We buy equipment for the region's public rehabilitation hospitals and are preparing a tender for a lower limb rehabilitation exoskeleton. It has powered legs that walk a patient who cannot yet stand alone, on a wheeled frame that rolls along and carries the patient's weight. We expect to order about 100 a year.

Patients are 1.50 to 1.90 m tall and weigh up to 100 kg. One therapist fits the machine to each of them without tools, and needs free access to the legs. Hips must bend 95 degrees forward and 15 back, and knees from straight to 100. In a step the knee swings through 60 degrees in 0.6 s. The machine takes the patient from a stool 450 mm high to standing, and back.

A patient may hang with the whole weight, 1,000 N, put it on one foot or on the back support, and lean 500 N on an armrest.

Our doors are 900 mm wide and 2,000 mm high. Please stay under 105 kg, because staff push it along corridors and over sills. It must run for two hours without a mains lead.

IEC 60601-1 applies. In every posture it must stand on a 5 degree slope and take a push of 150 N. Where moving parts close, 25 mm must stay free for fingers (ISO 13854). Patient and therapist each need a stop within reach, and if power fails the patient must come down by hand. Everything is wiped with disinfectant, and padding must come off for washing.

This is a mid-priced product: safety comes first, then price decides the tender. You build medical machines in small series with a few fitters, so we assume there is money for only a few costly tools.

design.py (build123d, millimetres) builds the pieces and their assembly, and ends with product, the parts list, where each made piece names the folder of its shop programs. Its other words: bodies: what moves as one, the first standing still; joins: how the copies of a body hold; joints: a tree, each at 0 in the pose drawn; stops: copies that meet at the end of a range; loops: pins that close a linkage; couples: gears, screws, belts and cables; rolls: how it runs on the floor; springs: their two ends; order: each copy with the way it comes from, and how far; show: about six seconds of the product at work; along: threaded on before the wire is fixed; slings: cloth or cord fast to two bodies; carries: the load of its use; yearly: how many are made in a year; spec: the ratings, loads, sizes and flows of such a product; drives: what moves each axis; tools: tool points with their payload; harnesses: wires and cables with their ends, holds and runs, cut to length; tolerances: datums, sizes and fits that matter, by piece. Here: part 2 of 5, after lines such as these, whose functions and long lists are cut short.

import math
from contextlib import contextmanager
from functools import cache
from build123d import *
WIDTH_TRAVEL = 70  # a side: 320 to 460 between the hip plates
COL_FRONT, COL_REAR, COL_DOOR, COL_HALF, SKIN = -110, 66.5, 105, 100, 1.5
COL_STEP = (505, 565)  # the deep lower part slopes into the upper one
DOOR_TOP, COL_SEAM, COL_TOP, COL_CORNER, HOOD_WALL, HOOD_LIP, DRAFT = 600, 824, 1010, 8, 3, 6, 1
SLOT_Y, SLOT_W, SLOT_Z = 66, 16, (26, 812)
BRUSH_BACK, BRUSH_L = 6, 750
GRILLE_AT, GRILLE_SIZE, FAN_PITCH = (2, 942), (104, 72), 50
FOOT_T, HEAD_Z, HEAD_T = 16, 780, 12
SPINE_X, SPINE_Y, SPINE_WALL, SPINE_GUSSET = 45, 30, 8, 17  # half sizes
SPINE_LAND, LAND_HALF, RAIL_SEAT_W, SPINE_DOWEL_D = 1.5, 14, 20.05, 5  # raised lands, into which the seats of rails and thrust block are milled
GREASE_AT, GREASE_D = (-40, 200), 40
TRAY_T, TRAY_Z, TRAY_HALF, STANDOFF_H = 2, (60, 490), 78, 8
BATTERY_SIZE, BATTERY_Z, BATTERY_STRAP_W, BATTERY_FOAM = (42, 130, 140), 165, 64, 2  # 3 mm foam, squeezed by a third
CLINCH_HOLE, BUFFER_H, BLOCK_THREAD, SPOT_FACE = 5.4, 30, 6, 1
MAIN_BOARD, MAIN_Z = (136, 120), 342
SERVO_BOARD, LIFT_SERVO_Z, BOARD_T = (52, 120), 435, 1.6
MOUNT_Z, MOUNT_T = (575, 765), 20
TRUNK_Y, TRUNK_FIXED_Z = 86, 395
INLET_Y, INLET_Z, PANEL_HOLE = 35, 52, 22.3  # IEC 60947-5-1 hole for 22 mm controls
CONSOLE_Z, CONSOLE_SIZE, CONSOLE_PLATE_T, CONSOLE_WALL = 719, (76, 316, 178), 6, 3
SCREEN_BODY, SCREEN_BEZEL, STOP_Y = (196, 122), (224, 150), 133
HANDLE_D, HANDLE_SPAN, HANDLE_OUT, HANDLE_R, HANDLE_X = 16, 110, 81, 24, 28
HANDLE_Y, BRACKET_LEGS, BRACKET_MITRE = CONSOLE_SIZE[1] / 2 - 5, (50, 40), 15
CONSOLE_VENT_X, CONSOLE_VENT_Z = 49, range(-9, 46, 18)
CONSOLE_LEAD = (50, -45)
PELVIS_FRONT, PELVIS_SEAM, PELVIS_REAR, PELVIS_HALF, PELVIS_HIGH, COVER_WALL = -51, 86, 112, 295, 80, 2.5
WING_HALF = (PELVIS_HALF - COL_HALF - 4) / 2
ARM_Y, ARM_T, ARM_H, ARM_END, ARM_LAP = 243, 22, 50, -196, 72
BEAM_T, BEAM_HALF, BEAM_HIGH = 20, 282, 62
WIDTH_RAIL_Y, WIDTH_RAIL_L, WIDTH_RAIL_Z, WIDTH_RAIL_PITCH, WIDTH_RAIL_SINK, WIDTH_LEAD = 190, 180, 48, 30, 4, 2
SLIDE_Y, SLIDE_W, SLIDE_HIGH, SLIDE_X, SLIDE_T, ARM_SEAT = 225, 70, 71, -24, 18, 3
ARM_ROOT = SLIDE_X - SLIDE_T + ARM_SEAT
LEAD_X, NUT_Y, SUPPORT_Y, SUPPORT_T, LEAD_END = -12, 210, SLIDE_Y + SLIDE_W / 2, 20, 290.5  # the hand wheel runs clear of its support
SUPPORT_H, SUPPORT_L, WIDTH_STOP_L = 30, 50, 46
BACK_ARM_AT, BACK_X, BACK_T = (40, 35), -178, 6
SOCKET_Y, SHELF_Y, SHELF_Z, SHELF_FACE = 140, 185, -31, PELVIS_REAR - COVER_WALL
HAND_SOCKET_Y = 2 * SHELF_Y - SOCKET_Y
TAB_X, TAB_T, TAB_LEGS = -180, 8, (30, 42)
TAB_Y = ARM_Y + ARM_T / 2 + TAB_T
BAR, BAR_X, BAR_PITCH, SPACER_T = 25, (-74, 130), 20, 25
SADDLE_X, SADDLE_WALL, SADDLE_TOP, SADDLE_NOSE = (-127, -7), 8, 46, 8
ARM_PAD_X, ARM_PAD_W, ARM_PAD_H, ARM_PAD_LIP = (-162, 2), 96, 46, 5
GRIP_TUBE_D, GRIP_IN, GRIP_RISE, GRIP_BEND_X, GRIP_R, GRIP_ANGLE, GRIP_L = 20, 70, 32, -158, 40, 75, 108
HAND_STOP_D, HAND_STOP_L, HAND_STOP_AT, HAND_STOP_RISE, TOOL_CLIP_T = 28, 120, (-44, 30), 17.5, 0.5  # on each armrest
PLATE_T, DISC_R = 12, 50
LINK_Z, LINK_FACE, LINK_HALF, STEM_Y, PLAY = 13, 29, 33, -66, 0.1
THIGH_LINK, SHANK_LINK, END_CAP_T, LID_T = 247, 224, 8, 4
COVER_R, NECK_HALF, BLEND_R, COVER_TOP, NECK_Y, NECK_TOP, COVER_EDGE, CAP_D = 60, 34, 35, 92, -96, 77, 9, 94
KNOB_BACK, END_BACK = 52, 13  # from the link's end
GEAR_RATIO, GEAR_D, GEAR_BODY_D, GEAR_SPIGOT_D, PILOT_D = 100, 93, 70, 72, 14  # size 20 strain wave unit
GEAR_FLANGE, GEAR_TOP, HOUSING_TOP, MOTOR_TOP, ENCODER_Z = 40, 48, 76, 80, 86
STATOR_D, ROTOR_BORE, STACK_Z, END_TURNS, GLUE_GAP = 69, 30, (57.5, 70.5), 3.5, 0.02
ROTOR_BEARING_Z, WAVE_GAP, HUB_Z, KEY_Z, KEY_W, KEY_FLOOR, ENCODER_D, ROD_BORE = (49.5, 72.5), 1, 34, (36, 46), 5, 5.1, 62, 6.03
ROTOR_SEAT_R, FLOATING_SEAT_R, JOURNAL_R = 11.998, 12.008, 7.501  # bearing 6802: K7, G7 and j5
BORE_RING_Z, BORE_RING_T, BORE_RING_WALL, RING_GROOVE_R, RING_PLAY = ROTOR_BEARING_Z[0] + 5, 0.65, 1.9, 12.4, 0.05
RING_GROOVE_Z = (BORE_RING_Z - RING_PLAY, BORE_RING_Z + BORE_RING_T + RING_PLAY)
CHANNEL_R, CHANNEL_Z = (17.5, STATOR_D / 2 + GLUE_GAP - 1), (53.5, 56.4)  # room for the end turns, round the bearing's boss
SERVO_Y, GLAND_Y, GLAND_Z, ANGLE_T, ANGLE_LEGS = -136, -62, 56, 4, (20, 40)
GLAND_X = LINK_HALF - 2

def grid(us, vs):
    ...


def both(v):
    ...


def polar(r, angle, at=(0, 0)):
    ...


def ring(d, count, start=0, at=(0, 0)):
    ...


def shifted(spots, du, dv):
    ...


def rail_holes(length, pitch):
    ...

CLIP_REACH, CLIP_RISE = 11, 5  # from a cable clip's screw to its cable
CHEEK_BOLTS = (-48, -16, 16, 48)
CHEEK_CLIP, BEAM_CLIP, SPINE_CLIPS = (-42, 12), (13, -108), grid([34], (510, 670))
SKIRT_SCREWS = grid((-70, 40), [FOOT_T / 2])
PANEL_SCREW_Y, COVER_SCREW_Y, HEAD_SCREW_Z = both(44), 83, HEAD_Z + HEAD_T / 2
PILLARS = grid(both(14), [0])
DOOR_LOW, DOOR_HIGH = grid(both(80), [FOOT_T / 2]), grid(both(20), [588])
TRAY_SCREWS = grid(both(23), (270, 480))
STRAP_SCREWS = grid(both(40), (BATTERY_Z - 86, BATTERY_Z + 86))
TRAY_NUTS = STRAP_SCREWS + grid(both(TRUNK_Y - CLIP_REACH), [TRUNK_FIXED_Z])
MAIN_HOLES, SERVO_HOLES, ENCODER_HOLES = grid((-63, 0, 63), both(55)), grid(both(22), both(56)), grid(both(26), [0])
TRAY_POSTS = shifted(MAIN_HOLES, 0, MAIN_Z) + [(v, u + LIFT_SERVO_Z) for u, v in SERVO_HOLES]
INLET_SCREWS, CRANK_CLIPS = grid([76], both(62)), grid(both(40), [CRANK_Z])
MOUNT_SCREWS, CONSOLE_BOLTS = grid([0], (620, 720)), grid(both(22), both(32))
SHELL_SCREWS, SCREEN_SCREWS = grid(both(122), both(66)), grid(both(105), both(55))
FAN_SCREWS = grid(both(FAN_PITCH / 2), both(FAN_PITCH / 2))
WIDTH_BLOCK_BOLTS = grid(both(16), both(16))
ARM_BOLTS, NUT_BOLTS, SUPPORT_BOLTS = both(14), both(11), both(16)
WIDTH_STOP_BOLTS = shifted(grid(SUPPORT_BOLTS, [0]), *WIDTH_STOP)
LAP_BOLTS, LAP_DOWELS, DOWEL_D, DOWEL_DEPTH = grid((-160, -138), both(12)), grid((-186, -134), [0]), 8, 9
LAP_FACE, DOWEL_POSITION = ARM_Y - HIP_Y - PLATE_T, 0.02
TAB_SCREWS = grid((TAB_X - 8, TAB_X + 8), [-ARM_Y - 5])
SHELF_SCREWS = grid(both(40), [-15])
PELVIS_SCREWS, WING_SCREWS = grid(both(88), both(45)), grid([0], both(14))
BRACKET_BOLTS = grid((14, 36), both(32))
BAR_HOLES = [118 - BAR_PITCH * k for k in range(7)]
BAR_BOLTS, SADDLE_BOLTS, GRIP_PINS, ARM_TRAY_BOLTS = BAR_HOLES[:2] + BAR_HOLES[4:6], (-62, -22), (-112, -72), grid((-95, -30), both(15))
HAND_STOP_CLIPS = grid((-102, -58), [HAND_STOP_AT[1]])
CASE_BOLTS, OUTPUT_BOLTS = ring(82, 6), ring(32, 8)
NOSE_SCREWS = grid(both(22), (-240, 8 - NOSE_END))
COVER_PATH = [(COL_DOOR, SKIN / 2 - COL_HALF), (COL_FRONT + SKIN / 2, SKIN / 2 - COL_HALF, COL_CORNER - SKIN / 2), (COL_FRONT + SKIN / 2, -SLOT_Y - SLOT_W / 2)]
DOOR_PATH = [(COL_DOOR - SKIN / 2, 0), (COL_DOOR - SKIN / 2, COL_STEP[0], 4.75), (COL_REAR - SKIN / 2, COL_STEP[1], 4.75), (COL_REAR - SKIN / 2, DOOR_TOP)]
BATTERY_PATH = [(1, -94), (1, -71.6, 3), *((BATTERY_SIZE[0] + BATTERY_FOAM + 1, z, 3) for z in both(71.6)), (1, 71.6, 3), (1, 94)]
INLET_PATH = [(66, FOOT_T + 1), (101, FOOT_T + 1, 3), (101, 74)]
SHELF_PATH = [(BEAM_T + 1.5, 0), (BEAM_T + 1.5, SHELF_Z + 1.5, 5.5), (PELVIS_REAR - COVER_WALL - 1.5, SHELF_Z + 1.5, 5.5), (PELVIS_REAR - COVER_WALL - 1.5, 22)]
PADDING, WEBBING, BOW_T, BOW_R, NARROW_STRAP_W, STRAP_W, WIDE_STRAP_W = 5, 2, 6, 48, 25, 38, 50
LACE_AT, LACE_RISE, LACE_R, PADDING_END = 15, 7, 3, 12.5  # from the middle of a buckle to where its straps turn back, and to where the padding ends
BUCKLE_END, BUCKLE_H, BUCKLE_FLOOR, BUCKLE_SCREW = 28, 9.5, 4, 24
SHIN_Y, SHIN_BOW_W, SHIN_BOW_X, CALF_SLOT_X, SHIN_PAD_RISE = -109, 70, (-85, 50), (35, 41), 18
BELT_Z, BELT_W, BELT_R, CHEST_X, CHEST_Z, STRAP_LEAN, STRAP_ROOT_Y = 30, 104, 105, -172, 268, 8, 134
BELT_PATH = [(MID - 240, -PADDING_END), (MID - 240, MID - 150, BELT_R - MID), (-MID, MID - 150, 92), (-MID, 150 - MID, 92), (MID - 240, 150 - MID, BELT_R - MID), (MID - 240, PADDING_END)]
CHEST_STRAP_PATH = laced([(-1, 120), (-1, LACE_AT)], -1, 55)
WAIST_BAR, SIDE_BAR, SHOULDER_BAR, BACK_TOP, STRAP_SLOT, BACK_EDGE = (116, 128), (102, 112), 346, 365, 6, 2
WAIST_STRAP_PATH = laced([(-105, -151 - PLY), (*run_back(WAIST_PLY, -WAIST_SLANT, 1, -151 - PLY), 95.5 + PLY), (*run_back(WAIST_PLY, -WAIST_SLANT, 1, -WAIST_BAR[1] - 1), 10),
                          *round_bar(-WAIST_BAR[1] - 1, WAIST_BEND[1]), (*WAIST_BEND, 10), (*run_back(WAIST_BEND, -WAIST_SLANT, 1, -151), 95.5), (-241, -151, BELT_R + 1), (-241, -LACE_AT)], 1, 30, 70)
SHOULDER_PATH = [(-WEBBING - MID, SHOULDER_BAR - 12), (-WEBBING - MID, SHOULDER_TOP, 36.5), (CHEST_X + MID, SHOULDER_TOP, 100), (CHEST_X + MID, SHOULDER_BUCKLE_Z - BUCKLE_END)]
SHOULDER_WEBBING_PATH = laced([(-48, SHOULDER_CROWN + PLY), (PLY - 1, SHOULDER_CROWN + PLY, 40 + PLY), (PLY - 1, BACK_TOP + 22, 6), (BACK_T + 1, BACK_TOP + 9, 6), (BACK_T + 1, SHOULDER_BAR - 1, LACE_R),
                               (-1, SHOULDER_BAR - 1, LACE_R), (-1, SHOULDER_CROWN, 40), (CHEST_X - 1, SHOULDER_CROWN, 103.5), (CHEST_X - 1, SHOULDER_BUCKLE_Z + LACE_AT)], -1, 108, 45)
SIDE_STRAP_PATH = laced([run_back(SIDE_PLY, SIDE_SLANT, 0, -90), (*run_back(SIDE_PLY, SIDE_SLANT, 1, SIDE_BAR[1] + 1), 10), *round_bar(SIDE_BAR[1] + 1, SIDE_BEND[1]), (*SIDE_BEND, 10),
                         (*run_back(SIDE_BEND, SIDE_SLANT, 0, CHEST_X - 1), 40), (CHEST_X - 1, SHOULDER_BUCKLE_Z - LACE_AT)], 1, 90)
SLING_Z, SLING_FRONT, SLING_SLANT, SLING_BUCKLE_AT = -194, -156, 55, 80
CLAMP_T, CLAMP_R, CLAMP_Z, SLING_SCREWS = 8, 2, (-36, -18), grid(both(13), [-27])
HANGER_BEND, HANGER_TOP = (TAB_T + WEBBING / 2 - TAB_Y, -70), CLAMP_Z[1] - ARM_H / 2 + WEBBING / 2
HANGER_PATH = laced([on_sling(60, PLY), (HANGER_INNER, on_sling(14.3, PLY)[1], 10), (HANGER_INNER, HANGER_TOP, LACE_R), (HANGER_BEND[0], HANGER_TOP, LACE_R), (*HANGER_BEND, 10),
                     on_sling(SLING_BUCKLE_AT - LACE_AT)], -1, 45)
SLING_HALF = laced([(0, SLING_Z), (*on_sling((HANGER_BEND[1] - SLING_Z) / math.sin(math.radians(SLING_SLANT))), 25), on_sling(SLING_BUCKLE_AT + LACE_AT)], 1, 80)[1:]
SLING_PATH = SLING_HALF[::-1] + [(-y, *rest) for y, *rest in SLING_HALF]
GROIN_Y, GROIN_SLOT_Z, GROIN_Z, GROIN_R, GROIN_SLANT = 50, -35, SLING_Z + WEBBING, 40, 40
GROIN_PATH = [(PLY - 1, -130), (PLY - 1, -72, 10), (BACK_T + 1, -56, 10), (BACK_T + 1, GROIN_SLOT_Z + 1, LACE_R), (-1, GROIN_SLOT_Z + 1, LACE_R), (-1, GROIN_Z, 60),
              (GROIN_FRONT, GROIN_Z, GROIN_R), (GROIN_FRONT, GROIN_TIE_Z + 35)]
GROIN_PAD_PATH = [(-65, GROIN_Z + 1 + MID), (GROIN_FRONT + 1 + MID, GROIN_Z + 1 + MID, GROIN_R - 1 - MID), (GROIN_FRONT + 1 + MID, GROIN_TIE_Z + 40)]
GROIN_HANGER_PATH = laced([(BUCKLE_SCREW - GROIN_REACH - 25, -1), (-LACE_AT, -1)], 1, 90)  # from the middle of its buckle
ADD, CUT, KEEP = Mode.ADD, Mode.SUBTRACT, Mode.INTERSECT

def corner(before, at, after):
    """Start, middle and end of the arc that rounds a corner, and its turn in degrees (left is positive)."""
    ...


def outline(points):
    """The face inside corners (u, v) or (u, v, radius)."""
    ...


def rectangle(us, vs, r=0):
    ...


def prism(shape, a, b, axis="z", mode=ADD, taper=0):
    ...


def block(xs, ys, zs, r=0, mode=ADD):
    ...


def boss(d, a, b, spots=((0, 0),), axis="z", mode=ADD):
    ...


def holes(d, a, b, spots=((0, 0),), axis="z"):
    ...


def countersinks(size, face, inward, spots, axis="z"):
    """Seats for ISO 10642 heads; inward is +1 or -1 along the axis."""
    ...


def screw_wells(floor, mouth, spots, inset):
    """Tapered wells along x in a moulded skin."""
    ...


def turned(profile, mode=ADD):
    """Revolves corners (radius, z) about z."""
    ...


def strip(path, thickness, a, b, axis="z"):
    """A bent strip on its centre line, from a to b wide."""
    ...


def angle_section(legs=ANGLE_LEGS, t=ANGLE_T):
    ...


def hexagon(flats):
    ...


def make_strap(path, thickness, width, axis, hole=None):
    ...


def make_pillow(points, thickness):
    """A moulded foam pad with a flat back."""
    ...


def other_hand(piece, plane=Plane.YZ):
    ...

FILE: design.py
def make_left_column_cover():
    with BuildPart() as part:
        strip(COVER_PATH, SKIN, 0, COL_SEAM)
        prism([(COL_DOOR, COL_STEP[0]), (COL_DOOR, COL_SEAM), (COL_REAR, COL_SEAM), (COL_REAR, COL_STEP[1], 4)], *both(COL_HALF), "y", CUT)
        holes(4.5, COL_FRONT, COL_FRONT + SKIN, [(-COVER_SCREW_Y, HEAD_SCREW_Z)], "x")
        holes(4.5, -COL_HALF, 0, SKIRT_SCREWS, "y")
    return part.part


def make_right_column_cover():
    cover = other_hand(make_left_column_cover(), Plane.XZ)
    with BuildPart() as part:
        add(cover)
        holes(GREASE_D, 0, COL_HALF, [GREASE_AT], "y")  # for inspecting and greasing ball screw and rails
    return part.part


def make_hole_plug():
    with BuildPart() as part:
        r = GREASE_D / 2
        turned([(0, 1.5), (r + 1, 1.5), (r + 2, 0), (r - 0.2, 0), (r - 0.2, -SKIN - 0.2), (r + 0.5, -SKIN - 0.4), (r - 0.6, -7), (r - 1.4, -7), (r - 1.4, 0), (0, 0)])
    return part.part


def make_front_panel():
    with BuildPart() as part:
        edge, ear, (low, high) = SLOT_Y - SLOT_W / 2, SLOT_Y + SLOT_W / 2 - 0.3, SLOT_Z
        half = [(ear, 0, 1), (ear, low, 1), (edge, low, 6), (edge, high, 6), (ear, high, 1), (ear, COL_SEAM, 1)]
        prism(half + [(-y, z, r) for y, z, r in half[::-1]], 0, SKIN, "x")
        holes(4.5, 0, SKIN, grid(PANEL_SCREW_Y, (FOOT_T / 2, HEAD_SCREW_Z)), "x")
    return part.part


def make_slot_brush():
    """Keeps fingers out of a slot."""
    with BuildPart() as part:
        edge = SLOT_W / 2
        block((0, BRUSH_BACK), (edge, edge + 10), both(BRUSH_L / 2))
        block((2, BRUSH_BACK - 2), (edge - 1, edge), both(BRUSH_L / 2))
    return part.part


def make_rear_panel():
    with BuildPart() as part:
        prism(rectangle(both(COL_HALF - SKIN - 0.4), (DOOR_TOP + 0.5, COL_SEAM), 1), 0, SKIN, "x")
        holes(6.6, 0, SKIN, shifted(CONSOLE_BOLTS, 0, CONSOLE_Z), "x")
        holes(32, 0, SKIN, shifted([CONSOLE_LEAD], 0, CONSOLE_Z), "x")
    return part.part


def make_service_door():
    with BuildPart() as part:
        strip(DOOR_PATH, SKIN, *both(COL_HALF - SKIN - 0.4), "y")
        holes(4.5, COL_REAR - SKIN, COL_DOOR, DOOR_LOW + DOOR_HIGH, "x")
        holes(32, COL_DOOR - SKIN, COL_DOOR, grid(both(INLET_Y), [INLET_Z]), "x")
        holes(CLINCH_HOLE, COL_DOOR - SKIN, COL_DOOR, CRANK_CLIPS, "x")
        for z in range(270, 330, 10):  # air inlet
            prism(rectangle(both(50), (z, z + 4), 2), COL_DOOR - SKIN, COL_DOOR, "x", CUT)
    return part.part


PILLAR_L = COL_TOP - HOOD_WALL - HEAD_Z - HEAD_T


def make_hood_pillar():
    with BuildPart() as part:
        boss(16, 0, PILLAR_L)
        holes(6, 0, 18)
        holes(6, PILLAR_L - 18, PILLAR_L)
    return part.part


def hood_outline(inset):
    return rectangle((COL_FRONT + inset, COL_REAR - inset), both(COL_HALF - inset), COL_CORNER - inset)


def hood_skin(inset, low):
    with BuildPart() as part:
        prism(hood_outline(inset), low, COL_TOP - inset, taper=DRAFT)
        fillet(part.edges().group_by(Axis.Z)[-1], 5 - inset)
    return part.part


def make_hood():
    outside, inside = hood_skin(0, COL_SEAM), hood_skin(HOOD_WALL, COL_SEAM - HOOD_LIP)
    with BuildPart() as part:
        add(outside)
        with BuildSketch(Plane.XY.offset(COL_SEAM)) as lip:
            add(outline(hood_outline(SKIN + 0.2)))
        extrude(lip.sketch, -HOOD_LIP, taper=DRAFT)
        add(inside, mode=CUT)
        holes(6.6, COL_TOP - HOOD_WALL, COL_TOP, PILLARS)
        holes(57, -COL_HALF, 0, [GRILLE_AT], "y")
        holes(4.5, -COL_HALF, 0, shifted(FAN_SCREWS, *GRILLE_AT), "y")
    return part.part


def make_grille():
    with BuildPart() as part:
        (w, h), t = GRILLE_SIZE, 7
        prism(rectangle(both(w / 2), both(h / 2), 14), -t, 0, "y")
        fillet(part.edges().group_by(Axis.Y)[0], 3)
        prism(rectangle(both(w / 2 - 3), both(h / 2 - 3), 11), COVER_WALL - t, 0, "y", CUT)
        boss(12, -t, 0, FAN_SCREWS, "y")
        holes(4.5, -t, 0, FAN_SCREWS, "y")
        holes(8, -t, 2.5 - t, FAN_SCREWS, "y")
        vents = grid([FAN_PITCH / 4 * k for k in range(-3, 4)], [FAN_PITCH / 4 * k for k in range(-2, 3)])
        holes(7, -t, 0, [p for p in vents if p not in FAN_SCREWS], "y")
    return part.part


def make_fan():
    with BuildPart() as part:
        prism(rectangle(both(30), both(30), 4), 0, 15, "y")
        holes(57, 0, 15, axis="y")
        boss(26, 0, 14, axis="y")
        for a in range(0, 360, 72):
            prism([polar(10, a - 20), polar(29, a), polar(29, a + 18), polar(10, a + 30)], 4, 6, "y")
        holes(4, 0, 15, FAN_SCREWS, "y")
    return part.part


def make_tray():
    with BuildPart() as part:
        prism(rectangle(both(TRAY_HALF), TRAY_Z, 6), 0, TRAY_T, "x")
        prism(rectangle(both(TRUNK_Y + 6), (TRUNK_FIXED_Z - 8, TRUNK_FIXED_Z + 8), 4), 0, TRAY_T, "x")
        holes(4.5, 0, TRAY_T, TRAY_SCREWS, "x")
        holes(4.2, 0, TRAY_T, TRAY_POSTS, "x")
        holes(CLINCH_HOLE, 0, TRAY_T, TRAY_NUTS, "x")
    return part.part


def make_battery():
    with BuildPart() as part:
        block((0, BATTERY_SIZE[0]), both(BATTERY_SIZE[1] / 2), both(BATTERY_SIZE[2] / 2))
        fillet(part.edges(), 4)
    return part.part


def make_foam_strip():
    with BuildPart() as part:
        block((0, BATTERY_FOAM), both(BATTERY_STRAP_W / 2), both(7.5))
    return part.part


def make_battery_strap():
    with BuildPart() as part:
        strip(BATTERY_PATH, 2, *both(BATTERY_STRAP_W / 2), "y")
        for side in both(1):
            block((0, 2), both(50), (side * 80, side * BATTERY_PATH[-1][1]))
        holes(4.5, 0, 2, shifted(STRAP_SCREWS, 0, -BATTERY_Z), "x")
    return part.part


def make_inlet_bracket():
    with BuildPart() as part:
        strip(INLET_PATH, 2, -70, 70, "y")
        holes(PANEL_HOLE, 95, COL_DOOR, grid(both(INLET_Y), [INLET_Z]), "x")
        holes(4.5, FOOT_T, FOOT_T + 2, INLET_SCREWS)
    return part.part


def make_panel_unit(head, depth):
    """A switch or socket for a 22 mm hole: its head's profile above the panel, and an M22 barrel behind it."""
    with BuildPart() as part:
        turned([(0, -depth), (10, -depth), (10, -12), (11, -12), (11, 0), (14, 0), (14, 3), *head])
    return part.part


def make_main_switch():
    return make_panel_unit([(9, 3), (9, 14, 2), (0, 14)], 20)


def make_stop_button():
    return make_panel_unit([(9, 3), (9, 14), (16, 14), (16, 24, 7), (0, 24)], 28)


def make_socket():
    return make_panel_unit([(10, 3), (10, 6), (7.5, 6), (7.5, -6), (0, -6)], 16)


def make_panel_nut():
    with BuildPart() as part:
        prism(hexagon(26), 0, 4)
        holes(22, 0, 4)
    return part.part


def make_cable_clip(bore):
    """A P-clip on z = 0; the cable runs along y."""
    with BuildPart() as part:
        block((-5, CLIP_REACH), both(5), (0, 2))
        boss(2 * CLIP_RISE - 0.2, -5, 5, [(CLIP_REACH, CLIP_RISE)], "y")
        holes(bore, -5, 5, [(CLIP_REACH, CLIP_RISE)], "y")
        holes(4.3, 0, 2)
    return part.part


# ======== Console

def make_console_mount():
    with BuildPart() as part:
        block((0, MOUNT_T), both(SPINE_Y), MOUNT_Z)
        holes(6.6, 0, MOUNT_T, shifted(CONSOLE_BOLTS, 0, CONSOLE_Z) + MOUNT_SCREWS, "x")
        countersinks(6, MOUNT_T, -1, MOUNT_SCREWS, "x")
        holes(4, MOUNT_T - 12, MOUNT_T, DOOR_HIGH, "x")
        holes(25, 0, MOUNT_T, grid([0], (654, 686, 746)), "x")  # to save weight
    return part.part


def console_outline(inset=0):
    return rectangle(both(CONSOLE_SIZE[1] / 2 - inset), both(CONSOLE_SIZE[2] / 2 - inset), 12 - inset)


def make_console_plate():
    with BuildPart() as part:
        prism(console_outline(), 0, CONSOLE_PLATE_T, "x")
        holes(6.6, 0, CONSOLE_PLATE_T, CONSOLE_BOLTS, "x")
        holes(6.6, 0, CONSOLE_PLATE_T, paired(shifted(BRACKET_BOLTS, -HANDLE_Y, 0)), "x")
        holes(4, 0, CONSOLE_PLATE_T, SHELL_SCREWS, "x")
        holes(24, 0, CONSOLE_PLATE_T, [CONSOLE_LEAD], "x")
    return part.part


def make_grommet():
    with BuildPart() as part:
        t = CONSOLE_PLATE_T
        turned([(10, -3), (13, -3), (13, 0), (12, 0), (12, t), (14, t), (14, t + 2), (10, t + 2)])
    return part.part


def console_skin(inset):
    with BuildPart() as part:
        prism(console_outline(inset), CONSOLE_PLATE_T, CONSOLE_SIZE[0] - inset, "x", taper=DRAFT)
        fillet(part.edges().group_by(Axis.X)[-1], 4.5 - inset)
        screw_wells(CONSOLE_PLATE_T + CONSOLE_WALL - inset, CONSOLE_SIZE[0], SHELL_SCREWS, inset)
    return part.part


def make_console_shell():
    outside, inside = console_skin(0), console_skin(CONSOLE_WALL)
    with BuildPart() as part:
        depth, half, r = CONSOLE_SIZE[0], CONSOLE_SIZE[1] / 2, HANDLE_D / 2 + 0.5
        add(outside)
        add(inside, mode=CUT)
        holes(4.5, 0, depth, SHELL_SCREWS, "x")
        holes(6, -half, 2 * CONSOLE_WALL - half, grid([CONSOLE_VENT_X], CONSOLE_VENT_Z), "y")
        for z in both(HANDLE_SPAN / 2):
            prism([(0, z - r - 1), (HANDLE_X + r, z - r, r - 0.5), (HANDLE_X + r, z + r, r - 0.5), (0, z + r + 1)], -half, half, "y", CUT)
        prism(rectangle(both(SCREEN_BODY[0] / 2 + 0.5), both(SCREEN_BODY[1] / 2 + 0.5), 2), depth - CONSOLE_WALL, depth, "x", CUT)
        holes(4.5, depth - CONSOLE_WALL, depth, SCREEN_SCREWS, "x")
        holes(PANEL_HOLE, depth - CONSOLE_WALL, depth, grid(both(STOP_Y), [0]), "x")
    return part.part


def make_handle_bracket():
    """An angle on the console plate."""
    with BuildPart() as part:
        (flat, upright), half = BRACKET_LEGS, HANDLE_SPAN / 2 + 9
        short = half - flat * math.tan(math.radians(BRACKET_MITRE))
        prism([(x, -y) for y, x in angle_section(BRACKET_LEGS)], -half, half)
        prism([(0, -half), (flat, -short), (flat, short), (0, half)], 0, upright, "x", KEEP)  # clear of the shell's screw wells
        holes(6.6, 0, ANGLE_T, BRACKET_BOLTS, "x")
        holes(8.5, 0, ANGLE_T, grid([HANDLE_X - CONSOLE_PLATE_T], both(HANDLE_SPAN / 2)), "y")
    return part.part


def make_screen():
    with BuildPart() as part:
        prism(rectangle(both(SCREEN_BODY[0] / 2), both(SCREEN_BODY[1] / 2), 2), -28, 0, "x")
        prism(rectangle(both(SCREEN_BEZEL[0] / 2), both(SCREEN_BEZEL[1] / 2), 8), 0, 9, "x")
        prism(rectangle(both(96), both(58)), 8.5, 9, "x", CUT)
        holes(4, 0, 7, SCREEN_SCREWS, "x")
    return part.part


def make_handle():
    with BuildPart() as part:
        ends = both(HANDLE_SPAN / 2)
        with BuildLine(Plane.YZ) as path:
            FilletPolyline((0, ends[0]), (-HANDLE_OUT, ends[0]), (-HANDLE_OUT, ends[1]), (0, ends[1]), radius=HANDLE_R)
        with BuildSketch(Plane.XZ), Locations((0, ends[0])):
            Circle(HANDLE_D / 2)
        sweep(path=path.line)
        holes(8, -20, 0, grid([0], ends), "y")
    return part.part


# ======== Pelvis

def paired(spots):
    """Spots (y, z) of the left side, and those of the right."""
    return [(side * y, z) for y, z in spots for side in both(1)]


WIDTH_RAIL_BOLTS = grid([y - WIDTH_RAIL_Y for y in rail_holes(WIDTH_RAIL_L, WIDTH_RAIL_PITCH)], both(WIDTH_RAIL_Z))
BACK_ARM_BOLTS = [(-BACK_ARM_AT[0], BACK_ARM_AT[1] + z) for z in ARM_BOLTS]


def make_pelvis_beam():
    with BuildPart() as part:
        prism(rectangle(both(BEAM_HALF), both(BEAM_HIGH), 2), 0, BEAM_T, "x")
        for side, z in grid(both(1), both(WIDTH_RAIL_Z)):
            ends = (side * (WIDTH_RAIL_Y - WIDTH_RAIL_L / 2 - 3.5), side * PELVIS_HALF)
            prism(rectangle(ends, (z - RAIL_SEAT_W / 2, z + RAIL_SEAT_W / 2), 3.5), 0, WIDTH_RAIL_SINK, "x", CUT)
        prism(rectangle(both(52), (-44, 4), 12), 0, BEAM_T, "x", CUT)
        holes(6.6, 0, BEAM_T, paired(grid([SLOT_Y], CHEEK_BOLTS)), "x")
        holes(5, 0, BEAM_T, paired(WIDTH_RAIL_BOLTS), "x")
        holes(5, 0, 15, paired(grid([SUPPORT_Y + SUPPORT_T / 2], SUPPORT_BOLTS) + WIDTH_STOP_BOLTS), "x")
        holes(9, 0, BEAM_T, paired(BACK_ARM_BOLTS), "x")
        holes(14, BEAM_T - 8.5, BEAM_T, paired(BACK_ARM_BOLTS), "x")
        holes(4, BEAM_T - 12, BEAM_T, paired(shifted(SHELF_SCREWS, SHELF_Y, 0)), "x")
        holes(4, 0, 13, PELVIS_SCREWS, "x")
        holes(4, BEAM_HIGH - 9, BEAM_HIGH, grid([BEAM_CLIP[0]], both(BEAM_CLIP[1])))
    return part.part


def make_width_slide():
    with BuildPart() as part:
        prism(rectangle(both(SLIDE_W / 2), both(SLIDE_HIGH), 12), -SLIDE_T, 0, "x")
        for d, bolts in ((5, [p for z in both(WIDTH_RAIL_Z) for p in shifted(WIDTH_BLOCK_BOLTS, 0, z)]), (4, grid([SLIDE_Y - NUT_Y], NUT_BOLTS))):
            holes(d + 0.5, -SLIDE_T, 0, bolts, "x")
            holes(CAP_HEAD[d] + 1, -SLIDE_T, ARM_SEAT + 4.5 - SLIDE_T, bolts, "x")
        block((-SLIDE_T, ARM_SEAT - SLIDE_T), [SLIDE_Y - ARM_Y + y for y in both(ARM_T / 2 + 0.03)], both(SLIDE_HIGH), mode=CUT)  # keys the arm against twist
        holes(9, -SLIDE_T, 0, grid([SLIDE_Y - ARM_Y], ARM_BOLTS), "x")
        holes(14, -8.5, 0, grid([SLIDE_Y - ARM_Y], ARM_BOLTS), "x")
    return part.part


def make_screw_support():
    with BuildPart() as part:
        block((-SUPPORT_H, 0), both(SUPPORT_T / 2), both(SUPPORT_L / 2))
        holes(8.1, *both(SUPPORT_T / 2), [(LEAD_X, 0)], "y")
        holes(5.5, -SUPPORT_H, 0, grid([0], SUPPORT_BOLTS), "x")
    return part.part


def make_width_stop():
    with BuildPart() as part:
        block((-SUPPORT_H, 0), both(WIDTH_STOP_L / 2), both(SUPPORT_T / 2))
        holes(5.5, -SUPPORT_H, 0, grid(SUPPORT_BOLTS, [0]), "x")
    return part.part


def make_lead_screw():
    with BuildPart() as part:
        boss(12, *both(SUPPORT_Y - 0.1), axis="y")
        boss(8, -SUPPORT_Y - SUPPORT_T, LEAD_END, axis="y")
        block(both(4), (LEAD_END - 10, LEAD_END), (3, 4), mode=CUT)  # flat for the hand wheel
        holes(4, LEAD_END - 12, LEAD_END, axis="y")
    return part.part


def make_lead_nut():
    with BuildPart() as part:
        block((SLIDE_X - LEAD_X, 10), both(12), both(16))
        holes(12.06, -12, 12, axis="y")
        holes(4, SLIDE_X - LEAD_X, 0, grid([0], NUT_BOLTS), "x")
    return part.part


def make_hand_wheel():
    with BuildPart() as part:
        turned([(0, -10), (10, -10), (10, 12), (42, 16), (42, 10, 3), (62, 10, 9), (62, 32, 9), (42, 32, 3), (42, 23), (16, 23), (14, 32), (0, 32)])
        holes(8.04, -10, 0)
        block(both(4), (3.02, 5), (-10, 0))
        holes(4.5, 0, 32)
        holes(9, 8, 32)
        holes(20, 0, 32, ring(58, 3))
    return part.part


@cache
def make_left_hip_arm():
    with BuildPart() as part:
        prism([(ARM_ROOT, -ARM_H / 2), (ARM_ROOT, ARM_H / 2), (ARM_END, ARM_H / 2, 3), (ARM_END, -ARM_H / 2, 3)], *both(ARM_T / 2), "y")
        block((ARM_END, ARM_END + ARM_LAP), (LAP_FACE, ARM_T), both(ARM_H), mode=CUT)
        holes(6.6, -ARM_T, ARM_T, LAP_BOLTS, "y")
        holes(11, -ARM_T / 2, 6 - ARM_T / 2, LAP_BOLTS, "y")
        holes(DOWEL_D, LAP_FACE - DOWEL_DEPTH, LAP_FACE, LAP_DOWELS, "y")
        holes(8, ARM_ROOT - 25, ARM_ROOT, grid([0], ARM_BOLTS), "x")
        holes(6, -ARM_H / 2, 16 - ARM_H / 2, shifted(TAB_SCREWS, 0, ARM_Y))
    return part.part


def make_right_hip_arm():
    return other_hand(make_left_hip_arm(), Plane.XZ)


def make_back_arm():
    with BuildPart() as part:
        prism(rectangle((BACK_X, 0), both(ARM_H / 2)), *both(ARM_T / 2), "y")
        prism(rectangle((BACK_X + 32, -34), both(13), 12), *both(ARM_T / 2), "y", CUT)
        holes(8, -25, 0, grid([0], ARM_BOLTS), "x")
        holes(6, BACK_X, BACK_X + 20, grid([0], ARM_BOLTS), "x")
    return part.part


def make_sling_tab():
    """An angle under the hip arm; its corner is the origin."""
    with BuildPart() as part:
        prism([(-y, -z) for y, z in angle_section(TAB_LEGS, TAB_T)], -26, 26, "x")
        holes(6.6, -TAB_T, 0, shifted(TAB_SCREWS, -TAB_X, TAB_Y))
        holes(6.6, 0, TAB_T, SLING_SCREWS, "y")
    return part.part


def make_sling_clamp():
    """The round-edged bar inside the hanger's sewn loop."""
    with BuildPart() as part:
        prism(rectangle((0, CLAMP_T), CLAMP_Z, CLAMP_R), -28, 28, "x")
        holes(6, 0, CLAMP_T, SLING_SCREWS, "y")
    return part.part


def make_socket_shelf():
    """The inner end takes the leg's socket, the outer one the hand stop's."""
    with BuildPart() as part:
        strip(SHELF_PATH, 3, *both(SHELF_Y - SOCKET_Y + 18), "y")
        holes(4.5, BEAM_T, BEAM_T + 3, SHELF_SCREWS, "x")
        holes(PANEL_HOLE, PELVIS_SEAM, PELVIS_REAR, grid(both(SHELF_Y - SOCKET_Y), [0]), "x")
        holes(CLINCH_HOLE, PELVIS_SEAM, PELVIS_REAR, WING_SCREWS, "x")
    return part.part


def make_leg_plug():
    with BuildPart() as part:
        turned([(0, 11), (7.5, 11), (7.5, 0), (10, 0), (10, -24), (6, -28), (5, -38), (0, -38)])
    return part.part


def housing_half(face, half, corner_r, inset):
    """The pelvis housing from its seam to its front or rear face, with draft."""
    lean = abs(face - PELVIS_SEAM) * math.tan(math.radians(DRAFT))
    face, top, end = face + math.copysign(inset, PELVIS_SEAM - face), PELVIS_HIGH - inset, half - inset
    with BuildPart() as part:
        prism([(PELVIS_SEAM, -top), (face, lean - top, corner_r - inset), (face, top - lean, corner_r - inset), (PELVIS_SEAM, top)], -half, half, "y")
        prism([(PELVIS_SEAM, -end), (face, lean - end), (face, end - lean), (PELVIS_SEAM, end)], -top, top, mode=KEEP)
        fillet([e for e in part.edges() if abs(e.center().Y) > half / 2 and abs(e.center().X - PELVIS_SEAM) > 0.5], 4 - inset)
    return part.part


def pelvis_skin(inset):
    body, tip = housing_half(PELVIS_FRONT, PELVIS_HALF, 6, inset), (PELVIS_FRONT, PELVIS_HALF - 4, -38)
    facets = [((PELVIS_FRONT, 247, PELVIS_HIGH), (PELVIS_FRONT + 32, PELVIS_HALF, PELVIS_HIGH)),
              ((PELVIS_FRONT + 78, PELVIS_HALF, -PELVIS_HIGH), (PELVIS_FRONT, 266, -PELVIS_HIGH))]
    with BuildPart() as part:
        add(body)
        for side, facet in grid(both(1), facets):
            a, b, c = (Vector(x, side * y, z) for x, y, z in (tip, *facet))
            inward = (b - a).cross(c - a).normalized()
            inward *= math.copysign(1, inward.X)
            split(bisect_by=Plane(a + inward * inset, z_dir=inward))
        screw_wells(inset - COVER_WALL, PELVIS_FRONT, PELVIS_SCREWS, inset)
    return part.part


def make_pelvis_cover():
    outside, inside = pelvis_skin(0), pelvis_skin(COVER_WALL)
    with BuildPart() as part:
        add(outside)
        add(inside, mode=CUT)
        holes(4.5, -COVER_WALL, 0, PELVIS_SCREWS, "x")
        half = COL_HALF + 3
        prism([(BEAM_T + 0.5, -half, 6), (PELVIS_SEAM, -half - 1), (PELVIS_SEAM, half + 1), (BEAM_T + 0.5, half, 6)], *both(PELVIS_HIGH), mode=CUT)  # round the column
        wall, gap = (PELVIS_FRONT, PELVIS_FRONT + COVER_WALL + 3), ARM_T / 2 + 3
        for side in both(1):
            prism(rectangle((side * (ARM_Y + gap), side * (ARM_Y - WIDTH_TRAVEL - gap)), both(ARM_H / 2 + 4), 7), *wall, "x", CUT, -2)
            prism(rectangle([side * BACK_ARM_AT[0] + v for v in both(gap)], [BACK_ARM_AT[1] + v for v in both(ARM_H / 2 + 2)], 3), *wall, "x", CUT)
        holes(23, BEAM_HALF, PELVIS_HALF, [(LEAD_X, 0)], "y")
    return part.part


def wing_skin(inset):
    return housing_half(PELVIS_REAR, WING_HALF, 22, inset)


def make_wing_cap():
    outside, inside = wing_skin(0), wing_skin(COVER_WALL)
    with BuildPart() as part:
        add(outside)
        add(inside, mode=CUT)
        holes(4.5, PELVIS_SEAM, PELVIS_REAR, shifted(WING_SCREWS, PELVIS_HALF - WING_HALF - SHELF_Y, 0), "x")
        holes(29, PELVIS_SEAM, PELVIS_REAR, [(PELVIS_HALF - WING_HALF - y, 0) for y in (SOCKET_Y, HAND_SOCKET_Y)], "x")  # round the sockets
    return part.part


# ======== Back support and harness; x from the back plate's front face

def strap_slot(width, z):
    return rectangle(both(width / 2 + BACK_EDGE), (z, z + STRAP_SLOT), BACK_EDGE)


def make_back_plate():
    with BuildPart() as part:
        half = [(88, -52, 10), (WAIST_BAR[1], -12, 12), (WAIST_BAR[1], 66, 12), (146, 88, 12), (146, 122, 12), (112, 180, 60), (112, BACK_TOP, 16)]
        with BuildSketch(Plane.YZ) as sketch:
            add(outline(half + [(-y, z, r) for y, z, r in half[::-1]]))
            add(outline(rectangle(both(62), (130, 315), 30)), mode=CUT)
            for side in both(1):
                add(outline([(side * y, BELT_Z + z, r) for z, y, r in strap_slot(WIDE_STRAP_W, WAIST_BAR[0] - STRAP_SLOT)]), mode=CUT)
                with Locations((side * GROIN_Y, 0)):
                    add(outline(strap_slot(STRAP_W, GROIN_SLOT_Z)), mode=CUT)
                with Locations(Pos(side * STRAP_ROOT_Y, 0) * Rot(0, 0, side * STRAP_LEAN)):
                    for z in (SIDE_BAR[0] - STRAP_SLOT, SIDE_BAR[1], SHOULDER_BAR - STRAP_SLOT):
                        add(outline(strap_slot(NARROW_STRAP_W, z)), mode=CUT)
        extrude(sketch.sketch, BACK_T)
        fillet(part.edges().filter_by(Plane.YZ), BACK_EDGE)
        holes(6.6, 0, BACK_T, paired(BACK_ARM_BOLTS), "x")
        countersinks(6, 0, 1, paired(BACK_ARM_BOLTS), "x")
    return part.part


def make_back_pad():
    return make_pillow(rectangle(both(104), both(98), 40), 28)


def make_waist_belt():
    return make_strap(BELT_PATH, PADDING, BELT_W, "z")


def make_waist_strap():
    return make_strap(WAIST_STRAP_PATH, WEBBING, WIDE_STRAP_W, "z")


def make_shoulder_strap():
    return make_strap(SHOULDER_PATH, PADDING, 56, "y")


def make_shoulder_webbing():
    return make_strap(SHOULDER_WEBBING_PATH, WEBBING, NARROW_STRAP_W, "y")


def make_side_strap():
    return make_strap(SIDE_STRAP_PATH, WEBBING, NARROW_STRAP_W, "y")


def make_chest_strap():
    return make_strap(CHEST_STRAP_PATH, WEBBING, NARROW_STRAP_W, "z")


def make_groin_strap():
    return make_strap(GROIN_PATH, WEBBING, STRAP_W, "y")


def make_groin_pad():
    return make_strap(GROIN_PAD_PATH, PADDING, WIDE_STRAP_W, "y")


def make_groin_hanger():
    return make_strap(GROIN_HANGER_PATH, WEBBING, STRAP_W, "y")


def make_groin_tie():
    with BuildPart() as part:
        prism(rectangle(both(GROIN_Y + STRAP_W / 2), both(STRAP_W / 2), 2), -WEBBING, 0, "x")
    return part.part


def make_sling_hanger():
    return make_strap(HANGER_PATH, WEBBING, WIDE_STRAP_W, "x", (6.6, -TAB_Y, HANGER_BEND[0] + WEBBING, shifted(SLING_SCREWS, 0, -ARM_H / 2), "y"))


def make_seat_sling():
    with BuildPart() as part:
        w, edge = WIDE_STRAP_W / 2, corner((0, SLING_Z), *SLING_HALF[:2])[0].X
        strip(SLING_PATH, WEBBING, -w, w, "x")
        front = [(-w, edge), (-85, -125, 40), (SLING_FRONT, -68, 20)]
        rear = [(w, -edge), (45, 110, 40)]
        prism(front + [(x, -y, *r) for x, y, *r in front[::-1]] + rear + [(x, -y, *r) for x, y, *r in rear[::-1]], SLING_Z - WEBBING / 2, SLING_Z + WEBBING / 2)
    return part.part

def buckle_frame(webbing, ends, ladders):
    """A quick-release buckle, shut, on z = 0; the webbing runs along x. In each ladder a lock bar pinches the strap's tail under the end bar."""
    half, slot = webbing / 2 + 5, both(webbing / 2 + 0.5)
    with BuildPart() as part:
        block(ends, both(half), (0, BUCKLE_H), 4)
        fillet(part.edges().group_by(Axis.Z)[-1], 1.5)
        for side in ladders:
            block((side * (LACE_AT - 3), side * (LACE_AT + 4)), slot, (0, BUCKLE_H), mode=CUT)
            block((side * LACE_AT, side * BUCKLE_END), slot, (0, LACE_RISE - 0.3), mode=CUT)
            prism(rectangle((side * (LACE_AT + 1), side * (LACE_AT + 5)), (0, LACE_RISE - WEBBING), 1.9), *slot, "y")
        holes(0.3 * webbing, 0, BUCKLE_H, grid([0], both(half)))
        block(both(0.3), both(half), (BUCKLE_FLOOR, BUCKLE_H), mode=CUT)
    return part.part


def make_buckle(webbing):
    return buckle_frame(webbing, both(BUCKLE_END), both(1))


def make_bow_buckle(webbing):
    """Its fixed half is screwed to a bow through a slot."""
    frame, end = buckle_frame(webbing, (-BUCKLE_END, BUCKLE_SCREW + 11), [-1]), BUCKLE_SCREW
    with BuildPart() as part:
        add(frame)
        block((1, end + 5), both(15), (-WEBBING, 0))
        block((6, end + 3.2), both(3.2), (-WEBBING, BUCKLE_H), 3.2, CUT)
        block((3, end + 6), both(6), (BUCKLE_FLOOR, BUCKLE_H), 6, CUT)
    return part.part


def make_horn_buckle():
    """Its fixed half ends in an eye, which swings on a shoulder screw into line with its strap."""
    frame = buckle_frame(STRAP_W, (-BUCKLE_END, 12), [-1])
    with BuildPart() as part:
        add(frame)
        block((0.3, BUCKLE_SCREW + 11), both(11), (0, BUCKLE_H), 10)
        holes(9, 0, BUCKLE_H, [(BUCKLE_SCREW, 0)])
    return part.part


# ======== Armrests; origin on the bar's axis above the hip

def make_armrest_spacer():
    with BuildPart() as part:
        block((BAR_BOLTS[-1] - 12, BAR_BOLTS[0] + 12), both(BAR / 2), both(SPACER_T / 2))  # behind the bar
        holes(6.6, *both(SPACER_T / 2), grid(BAR_BOLTS, [0]))
    return part.part


def make_armrest_bar():
    with BuildPart() as part:
        block(BAR_X, both(BAR / 2), both(BAR / 2))
        holes(6.6, *both(BAR / 2), grid(BAR_HOLES + list(SADDLE_BOLTS), [0]))
    return part.part


def make_pad_saddle():
    with BuildPart() as part:
        half, (front, rear) = BAR / 2 + SADDLE_WALL, SADDLE_X
        prism([(front, SADDLE_TOP, 2), (front, SADDLE_NOSE, 4), (BAR_X[0], -BAR / 2, 10), (rear, -BAR / 2, 4), (rear, SADDLE_TOP, 2)], -half, half)
        block(SADDLE_X, both(BAR / 2), both(BAR / 2 + PLAY), mode=CUT)
        holes(GRIP_TUBE_D + 0.1, front, rear, [(GRIP_RISE, 0)], "x")
        holes(5, -half, half, grid(GRIP_PINS, [GRIP_RISE]))
        holes(6.6, -half, half, grid(SADDLE_BOLTS, [0]))
        holes(4, SADDLE_TOP - 11, SADDLE_TOP, ARM_TRAY_BOLTS, "y")
        holes(4, -half, half, HAND_STOP_CLIPS)
    return part.part


def make_arm_tray():
    with BuildPart() as part:
        prism(rectangle((ARM_PAD_X[0] + 12, ARM_PAD_X[1] - 12), both(26), 10), 0, 4, "y")
        holes(4.5, 0, 4, ARM_TRAY_BOLTS, "y")
        countersinks(4, 4, -1, ARM_TRAY_BOLTS, "y")
    return part.part


def make_arm_pad():
    with BuildPart() as part:
        (front, rear), half = ARM_PAD_X, ARM_PAD_W / 2
        side = [(0, half - 4, 18), (ARM_PAD_H, half, ARM_PAD_LIP), (ARM_PAD_H, half - 13, ARM_PAD_LIP), (12, half - 18, 26)]
        prism(side + [(y, -z, r) for y, z, r in side[::-1]], front, rear, "x")
        prism([(front + 8, -1), (rear - 8, -1), (rear, ARM_PAD_H - ARM_PAD_LIP), (rear - 6, ARM_PAD_H + 1), (front + 6, ARM_PAD_H + 1), (front, ARM_PAD_H - ARM_PAD_LIP)], -half, half, mode=KEEP)
    return part.part


def grip_root():
    """Where the grip tube leaves its bend."""
    return polar(GRIP_R, 270 - GRIP_ANGLE, (GRIP_BEND_X, GRIP_RISE + GRIP_R))


def make_grip_tube():
    with BuildPart() as part:
        start = SADDLE_X[0] + GRIP_IN
        with BuildLine() as path:
            Line((start, GRIP_RISE), (GRIP_BEND_X, GRIP_RISE))
            RadiusArc((GRIP_BEND_X, GRIP_RISE), grip_root(), GRIP_R)
            Line(grip_root(), polar(GRIP_L, 180 - GRIP_ANGLE, grip_root()))
        with BuildSketch(Plane.YZ.offset(start)), Locations((GRIP_RISE, 0)):
            Circle(GRIP_TUBE_D / 2)
            Circle(GRIP_TUBE_D / 2 - 2, mode=CUT)
        sweep(path=path.line)
        holes(5, *both(GRIP_TUBE_D), grid(GRIP_PINS, [GRIP_RISE]))
    return part.part


def make_grip():
    with BuildPart() as part:
        r = GRIP_TUBE_D / 2 - 0.3  # stretched over the tube
        turned([(r, 0), (14, 0), (16, GRIP_L / 2, 300), (14.5, GRIP_L + 5, 8), (0, GRIP_L + 5), (0, GRIP_L), (r, GRIP_L)])
    return part.part


def make_hand_stop():
    with BuildPart() as part:
        r, neck = HAND_STOP_D / 2, HAND_STOP_L - 18
        turned([(0, 0), (r, 0, 5), (r, neck, 2), (9, neck), (9, neck + 8), (16, neck + 8), (16, HAND_STOP_L, 7), (0, HAND_STOP_L)])
    return part.part


def make_hand_stop_clip():
    """On z = 0; the hand stop lies along x."""
    with BuildPart() as part:
        r = HAND_STOP_D / 2 + 0.15
        shoulder = (r, HAND_STOP_RISE + r * math.tan(math.radians(15)))
        throat = polar(6, 120, shoulder)
        half = [polar(4, 50, throat), (*throat, 1.5), (*shoulder, r), (r, TOOL_CLIP_T / 2, 3)]
        strip(half + [(-y, *rest) for y, *rest in half[::-1]], TOOL_CLIP_T, -6, 6, "x")
        holes(4.2, 0, TOOL_CLIP_T)
    return part.part


# ======== Hip and knee drive, along z of the joint's frame

def make_gear_case():
    """Circular spline and the outer ring of the crossed roller bearing."""
    with BuildPart() as part:
        turned([(25.1, LINK_Z), (GEAR_BODY_D / 2 - 0.5, LINK_Z), (GEAR_BODY_D / 2 - 0.015, LINK_Z + 0.5), (GEAR_BODY_D / 2 - 0.015, LINK_FACE), (GEAR_D / 2, LINK_FACE),
                (GEAR_D / 2, GEAR_FLANGE), (GEAR_SPIGOT_D / 2 - 0.015, GEAR_FLANGE), (GEAR_SPIGOT_D / 2 - 0.015, GEAR_TOP - 0.5), (GEAR_SPIGOT_D / 2 - 0.5, GEAR_TOP),
                (25.1, GEAR_TOP), (25.1, 25), (29.1, 21), (25.1, 17)])
        holes(5.5, LINK_FACE, GEAR_FLANGE, CASE_BOLTS)
    return part.part


def make_flexspline():
    """Flexspline cup with the output flange."""
    with BuildPart() as part:
        turned([(PILOT_D / 2, PLATE_T), (25.05, PLATE_T), (25.05, 17), (29.05, 21), (25.05, 25), (25.05, GEAR_TOP - 0.5), (24.3, GEAR_TOP - 0.5),
                (24.3, 27), (5, 27), (5, 22), (PILOT_D / 2, 22)])
        holes(6, PLATE_T, PLATE_T + 12, OUTPUT_BOLTS)
    return part.part


def make_wave_generator():
    with BuildPart() as part:
        turned([(7, HUB_Z), (11, HUB_Z), (11, 39.5), (24.25, 39.5), (24.25, GEAR_TOP - 0.5), (7, GEAR_TOP - 0.5)])
        block((0, 8.2), both(KEY_W / 2), (HUB_Z, GEAR_TOP), mode=CUT)
    return part.part


def make_motor_housing():
    with BuildPart() as part:
        r, spigot, bore, seat = GEAR_D / 2, GEAR_SPIGOT_D / 2, STATOR_D / 2 + GLUE_GAP, ROTOR_BEARING_Z[0]
        (inner, outer), (floor, mouth) = CHANNEL_R, CHANNEL_Z
        turned([(r - 0.5, GEAR_FLANGE), (r, GEAR_FLANGE + 0.5), (r, HOUSING_TOP - 0.5), (r - 0.5, HOUSING_TOP),
                (bore + 0.5, HOUSING_TOP), (bore, HOUSING_TOP - 0.5), (bore, STACK_Z[0]), (outer, STACK_Z[0]), (outer, floor), (inner, floor), (inner, mouth),
                (12.3, mouth), (ROTOR_SEAT_R, mouth - 0.3), (ROTOR_SEAT_R, seat), (10.5, seat), (10.5, GEAR_TOP + 0.3),  # bearing 6802
                (spigot, GEAR_TOP + 0.3), (spigot, GEAR_FLANGE + 0.8), (spigot + 1.3, GEAR_FLANGE + 0.8), (spigot + 1.3, GEAR_FLANGE)])  # O-ring 72 x 1
        holes(2 * RING_GROOVE_R, *RING_GROOVE_Z)
        holes(5.5, GEAR_FLANGE, HOUSING_TOP, CASE_BOLTS)
        block(both(5.5), (-r, -bore + 2), (HOUSING_TOP - 9, HOUSING_TOP), mode=CUT)  # way out for the motor's leads
    return part.part


def make_motor_lid():
    with BuildPart() as part:
        r, spigot, under, mouth, seat = GEAR_D / 2, STATOR_D / 2, HOUSING_TOP - 1.5, ROTOR_BEARING_Z[1] + 0.5, ROTOR_BEARING_Z[1] + 5 + WAVE_GAP
        turned([(r, HOUSING_TOP), (r, MOTOR_TOP - 0.5), (r - 0.5, MOTOR_TOP), (10.5, MOTOR_TOP), (10.5, seat), (FLOATING_SEAT_R, seat), (FLOATING_SEAT_R, mouth + 0.3), (12.3, mouth),
                (15, mouth), (16.5, under), (spigot - 0.4, under), (spigot, under + 0.4), (spigot, HOUSING_TOP)])
        holes(5.5, HOUSING_TOP, MOTOR_TOP, CASE_BOLTS)
        holes(2.5, under, MOTOR_TOP, ENCODER_HOLES)
    return part.part


def make_wave_washer():
    """Presses the floating bearing's outer ring; drawn 0.2 into it."""
    with BuildPart() as part:
        low, high = -0.05, WAVE_GAP - 0.15
        strip([(-13, low), (-9, low, 8), (-3, high, 8), (3, high, 8), (9, low, 8), (13, low)], 0.3, -13, 13, "y")
        boss(23.7, -1, 2, mode=KEEP)
        holes(19.5, -1, 2)
    return part.part


def make_stator():
    with BuildPart() as part:
        (low, high), r = STACK_Z, STATOR_D / 2
        turned([(20.5, low), (22, low), (22, low - END_TURNS, 2), (r - 2, low - END_TURNS, 2), (r - 2, low), (r, low),
                (r, high), (r - 2, high), (r - 2, high + END_TURNS), (22, high + END_TURNS, 2), (22, high), (20.5, high)])
    return part.part


def key_outline():
    return rectangle(both(KEY_W / 2), KEY_Z, KEY_W / 2)


def make_rotor_shaft():
    with BuildPart() as part:
        low, high, hub, end = ROTOR_BEARING_Z[0] + 5, ROTOR_BEARING_Z[1], ROTOR_BORE / 2 - GLUE_GAP, MOTOR_TOP + 3
        under, over = STACK_Z[0] - 0.5, STACK_Z[1] + 0.5
        turned([(3.5, HUB_Z - 3), (6.6, HUB_Z - 3), (6.99, HUB_Z - 2.6), (6.99, HUB_Z - 1.1), (6.7, HUB_Z - 1.1), (6.7, HUB_Z), (6.99, HUB_Z),  # DIN 471 circlip 14
                (6.99, GEAR_TOP - 0.4), (JOURNAL_R, GEAR_TOP + 0.4), (JOURNAL_R, low), (8.75, low), (8.75, under), (hub - 0.5, under),
                (hub, under + 0.5), (hub, over), (hub + 1.5, over), (hub + 1.5, over + 1), (8.75, over + 1),
                (8.75, high), (JOURNAL_R, high), (JOURNAL_R, MOTOR_TOP - 1), (7.5 - GLUE_GAP, MOTOR_TOP), (7.5 - GLUE_GAP, end - 0.4), (7.1, end), (3.5, end)])
        prism(key_outline(), KEY_FLOOR, 8, "x", CUT)  # DIN 6885-3 low key 5 x 3 x 10
    return part.part


def make_key():
    with BuildPart() as part:
        prism(key_outline(), KEY_FLOOR, KEY_FLOOR + 3, "x")
    return part.part


def make_circlip():
    with BuildPart() as part:
        boss(17.6, 0, 1)
        block((-10.2, 0), both(3.5), (0, 1), 1)
        holes(13.4, 0, 1)
        holes(1.7, 0, 1, grid([-8.5], both(2)))
        block((-11, 0), both(0.5), (0, 1), mode=CUT)
    return part.part


def make_bore_ring():
    with BuildPart() as part:
        boss(2 * RING_GROOVE_R, 0, BORE_RING_T)
        holes(2 * (RING_GROOVE_R - BORE_RING_WALL), 0, BORE_RING_T)
        block(both(1), (0, 2 * RING_GROOVE_R), (0, BORE_RING_T), mode=CUT)
    return part.part


def make_pilot_plug():
    """Centres the output flange on its plate, and carries the rod of the output encoder."""
    with BuildPart() as part:
        r = PILOT_D / 2 - GLUE_GAP
        turned([(ROD_BORE / 2, 0.5), (r - 0.5, 0.5), (r, 1), (r, 21.5), (r - 0.5, 22), (ROD_BORE / 2, 22)])
    return part.part


def make_board(size, spots):
    with BuildPart() as part:
        block(both(size[0] / 2), both(size[1] / 2), (0, BOARD_T))
        holes(3.2, 0, BOARD_T, spots)
    return part.part


def make_main_board():
    return make_board(MAIN_BOARD, MAIN_HOLES)


def make_servo_board():
    return make_board(SERVO_BOARD, SERVO_HOLES)


def make_encoder_board():
    with BuildPart() as part:
        boss(ENCODER_D, 0, BOARD_T)
        holes(2.7, 0, BOARD_T, ENCODER_HOLES)
    return part.part


# ======== Links and covers

def keyhole(inset, length):
    """The outline that links and covers share: a round head that blends into a neck."""
    r, half, blend = COVER_R - inset, NECK_HALF - inset, BLEND_R + inset
    angle = -math.degrees(math.acos((half + blend) / (r + blend)))
    (x, y), neck = polar(r, angle), polar(r + blend, angle)[1]
    with BuildSketch() as sketch:
        with BuildLine():
            ThreePointArc((x, y), (0, r), (-x, y))
            RadiusArc((-x, y), (-half, neck), blend)
            Polyline((-half, neck), (-half, -length), (half, -length), (half, neck))
            RadiusArc((half, neck), (x, y), blend)
        make_face()
    return sketch.sketch


def lid_screws(length):
    return grid(both(25), (SHIN_Y + 20, SHIN_Y - 20)) + (NOSE_SCREWS if length == SHANK_LINK else grid(both(25), [2 * END_BACK - length]))


def cover_screws(length):
    return [polar(53.5, 210), polar(53.5, 330), (-26, END_BACK - length)]


def gland_screws(y):
    return grid([GLAND_X - 14], (y - 6, y + 6))


def gland_places(length):
    return (GLAND_Y, END_BACK - length) if length == THIGH_LINK else (GLAND_Y,)
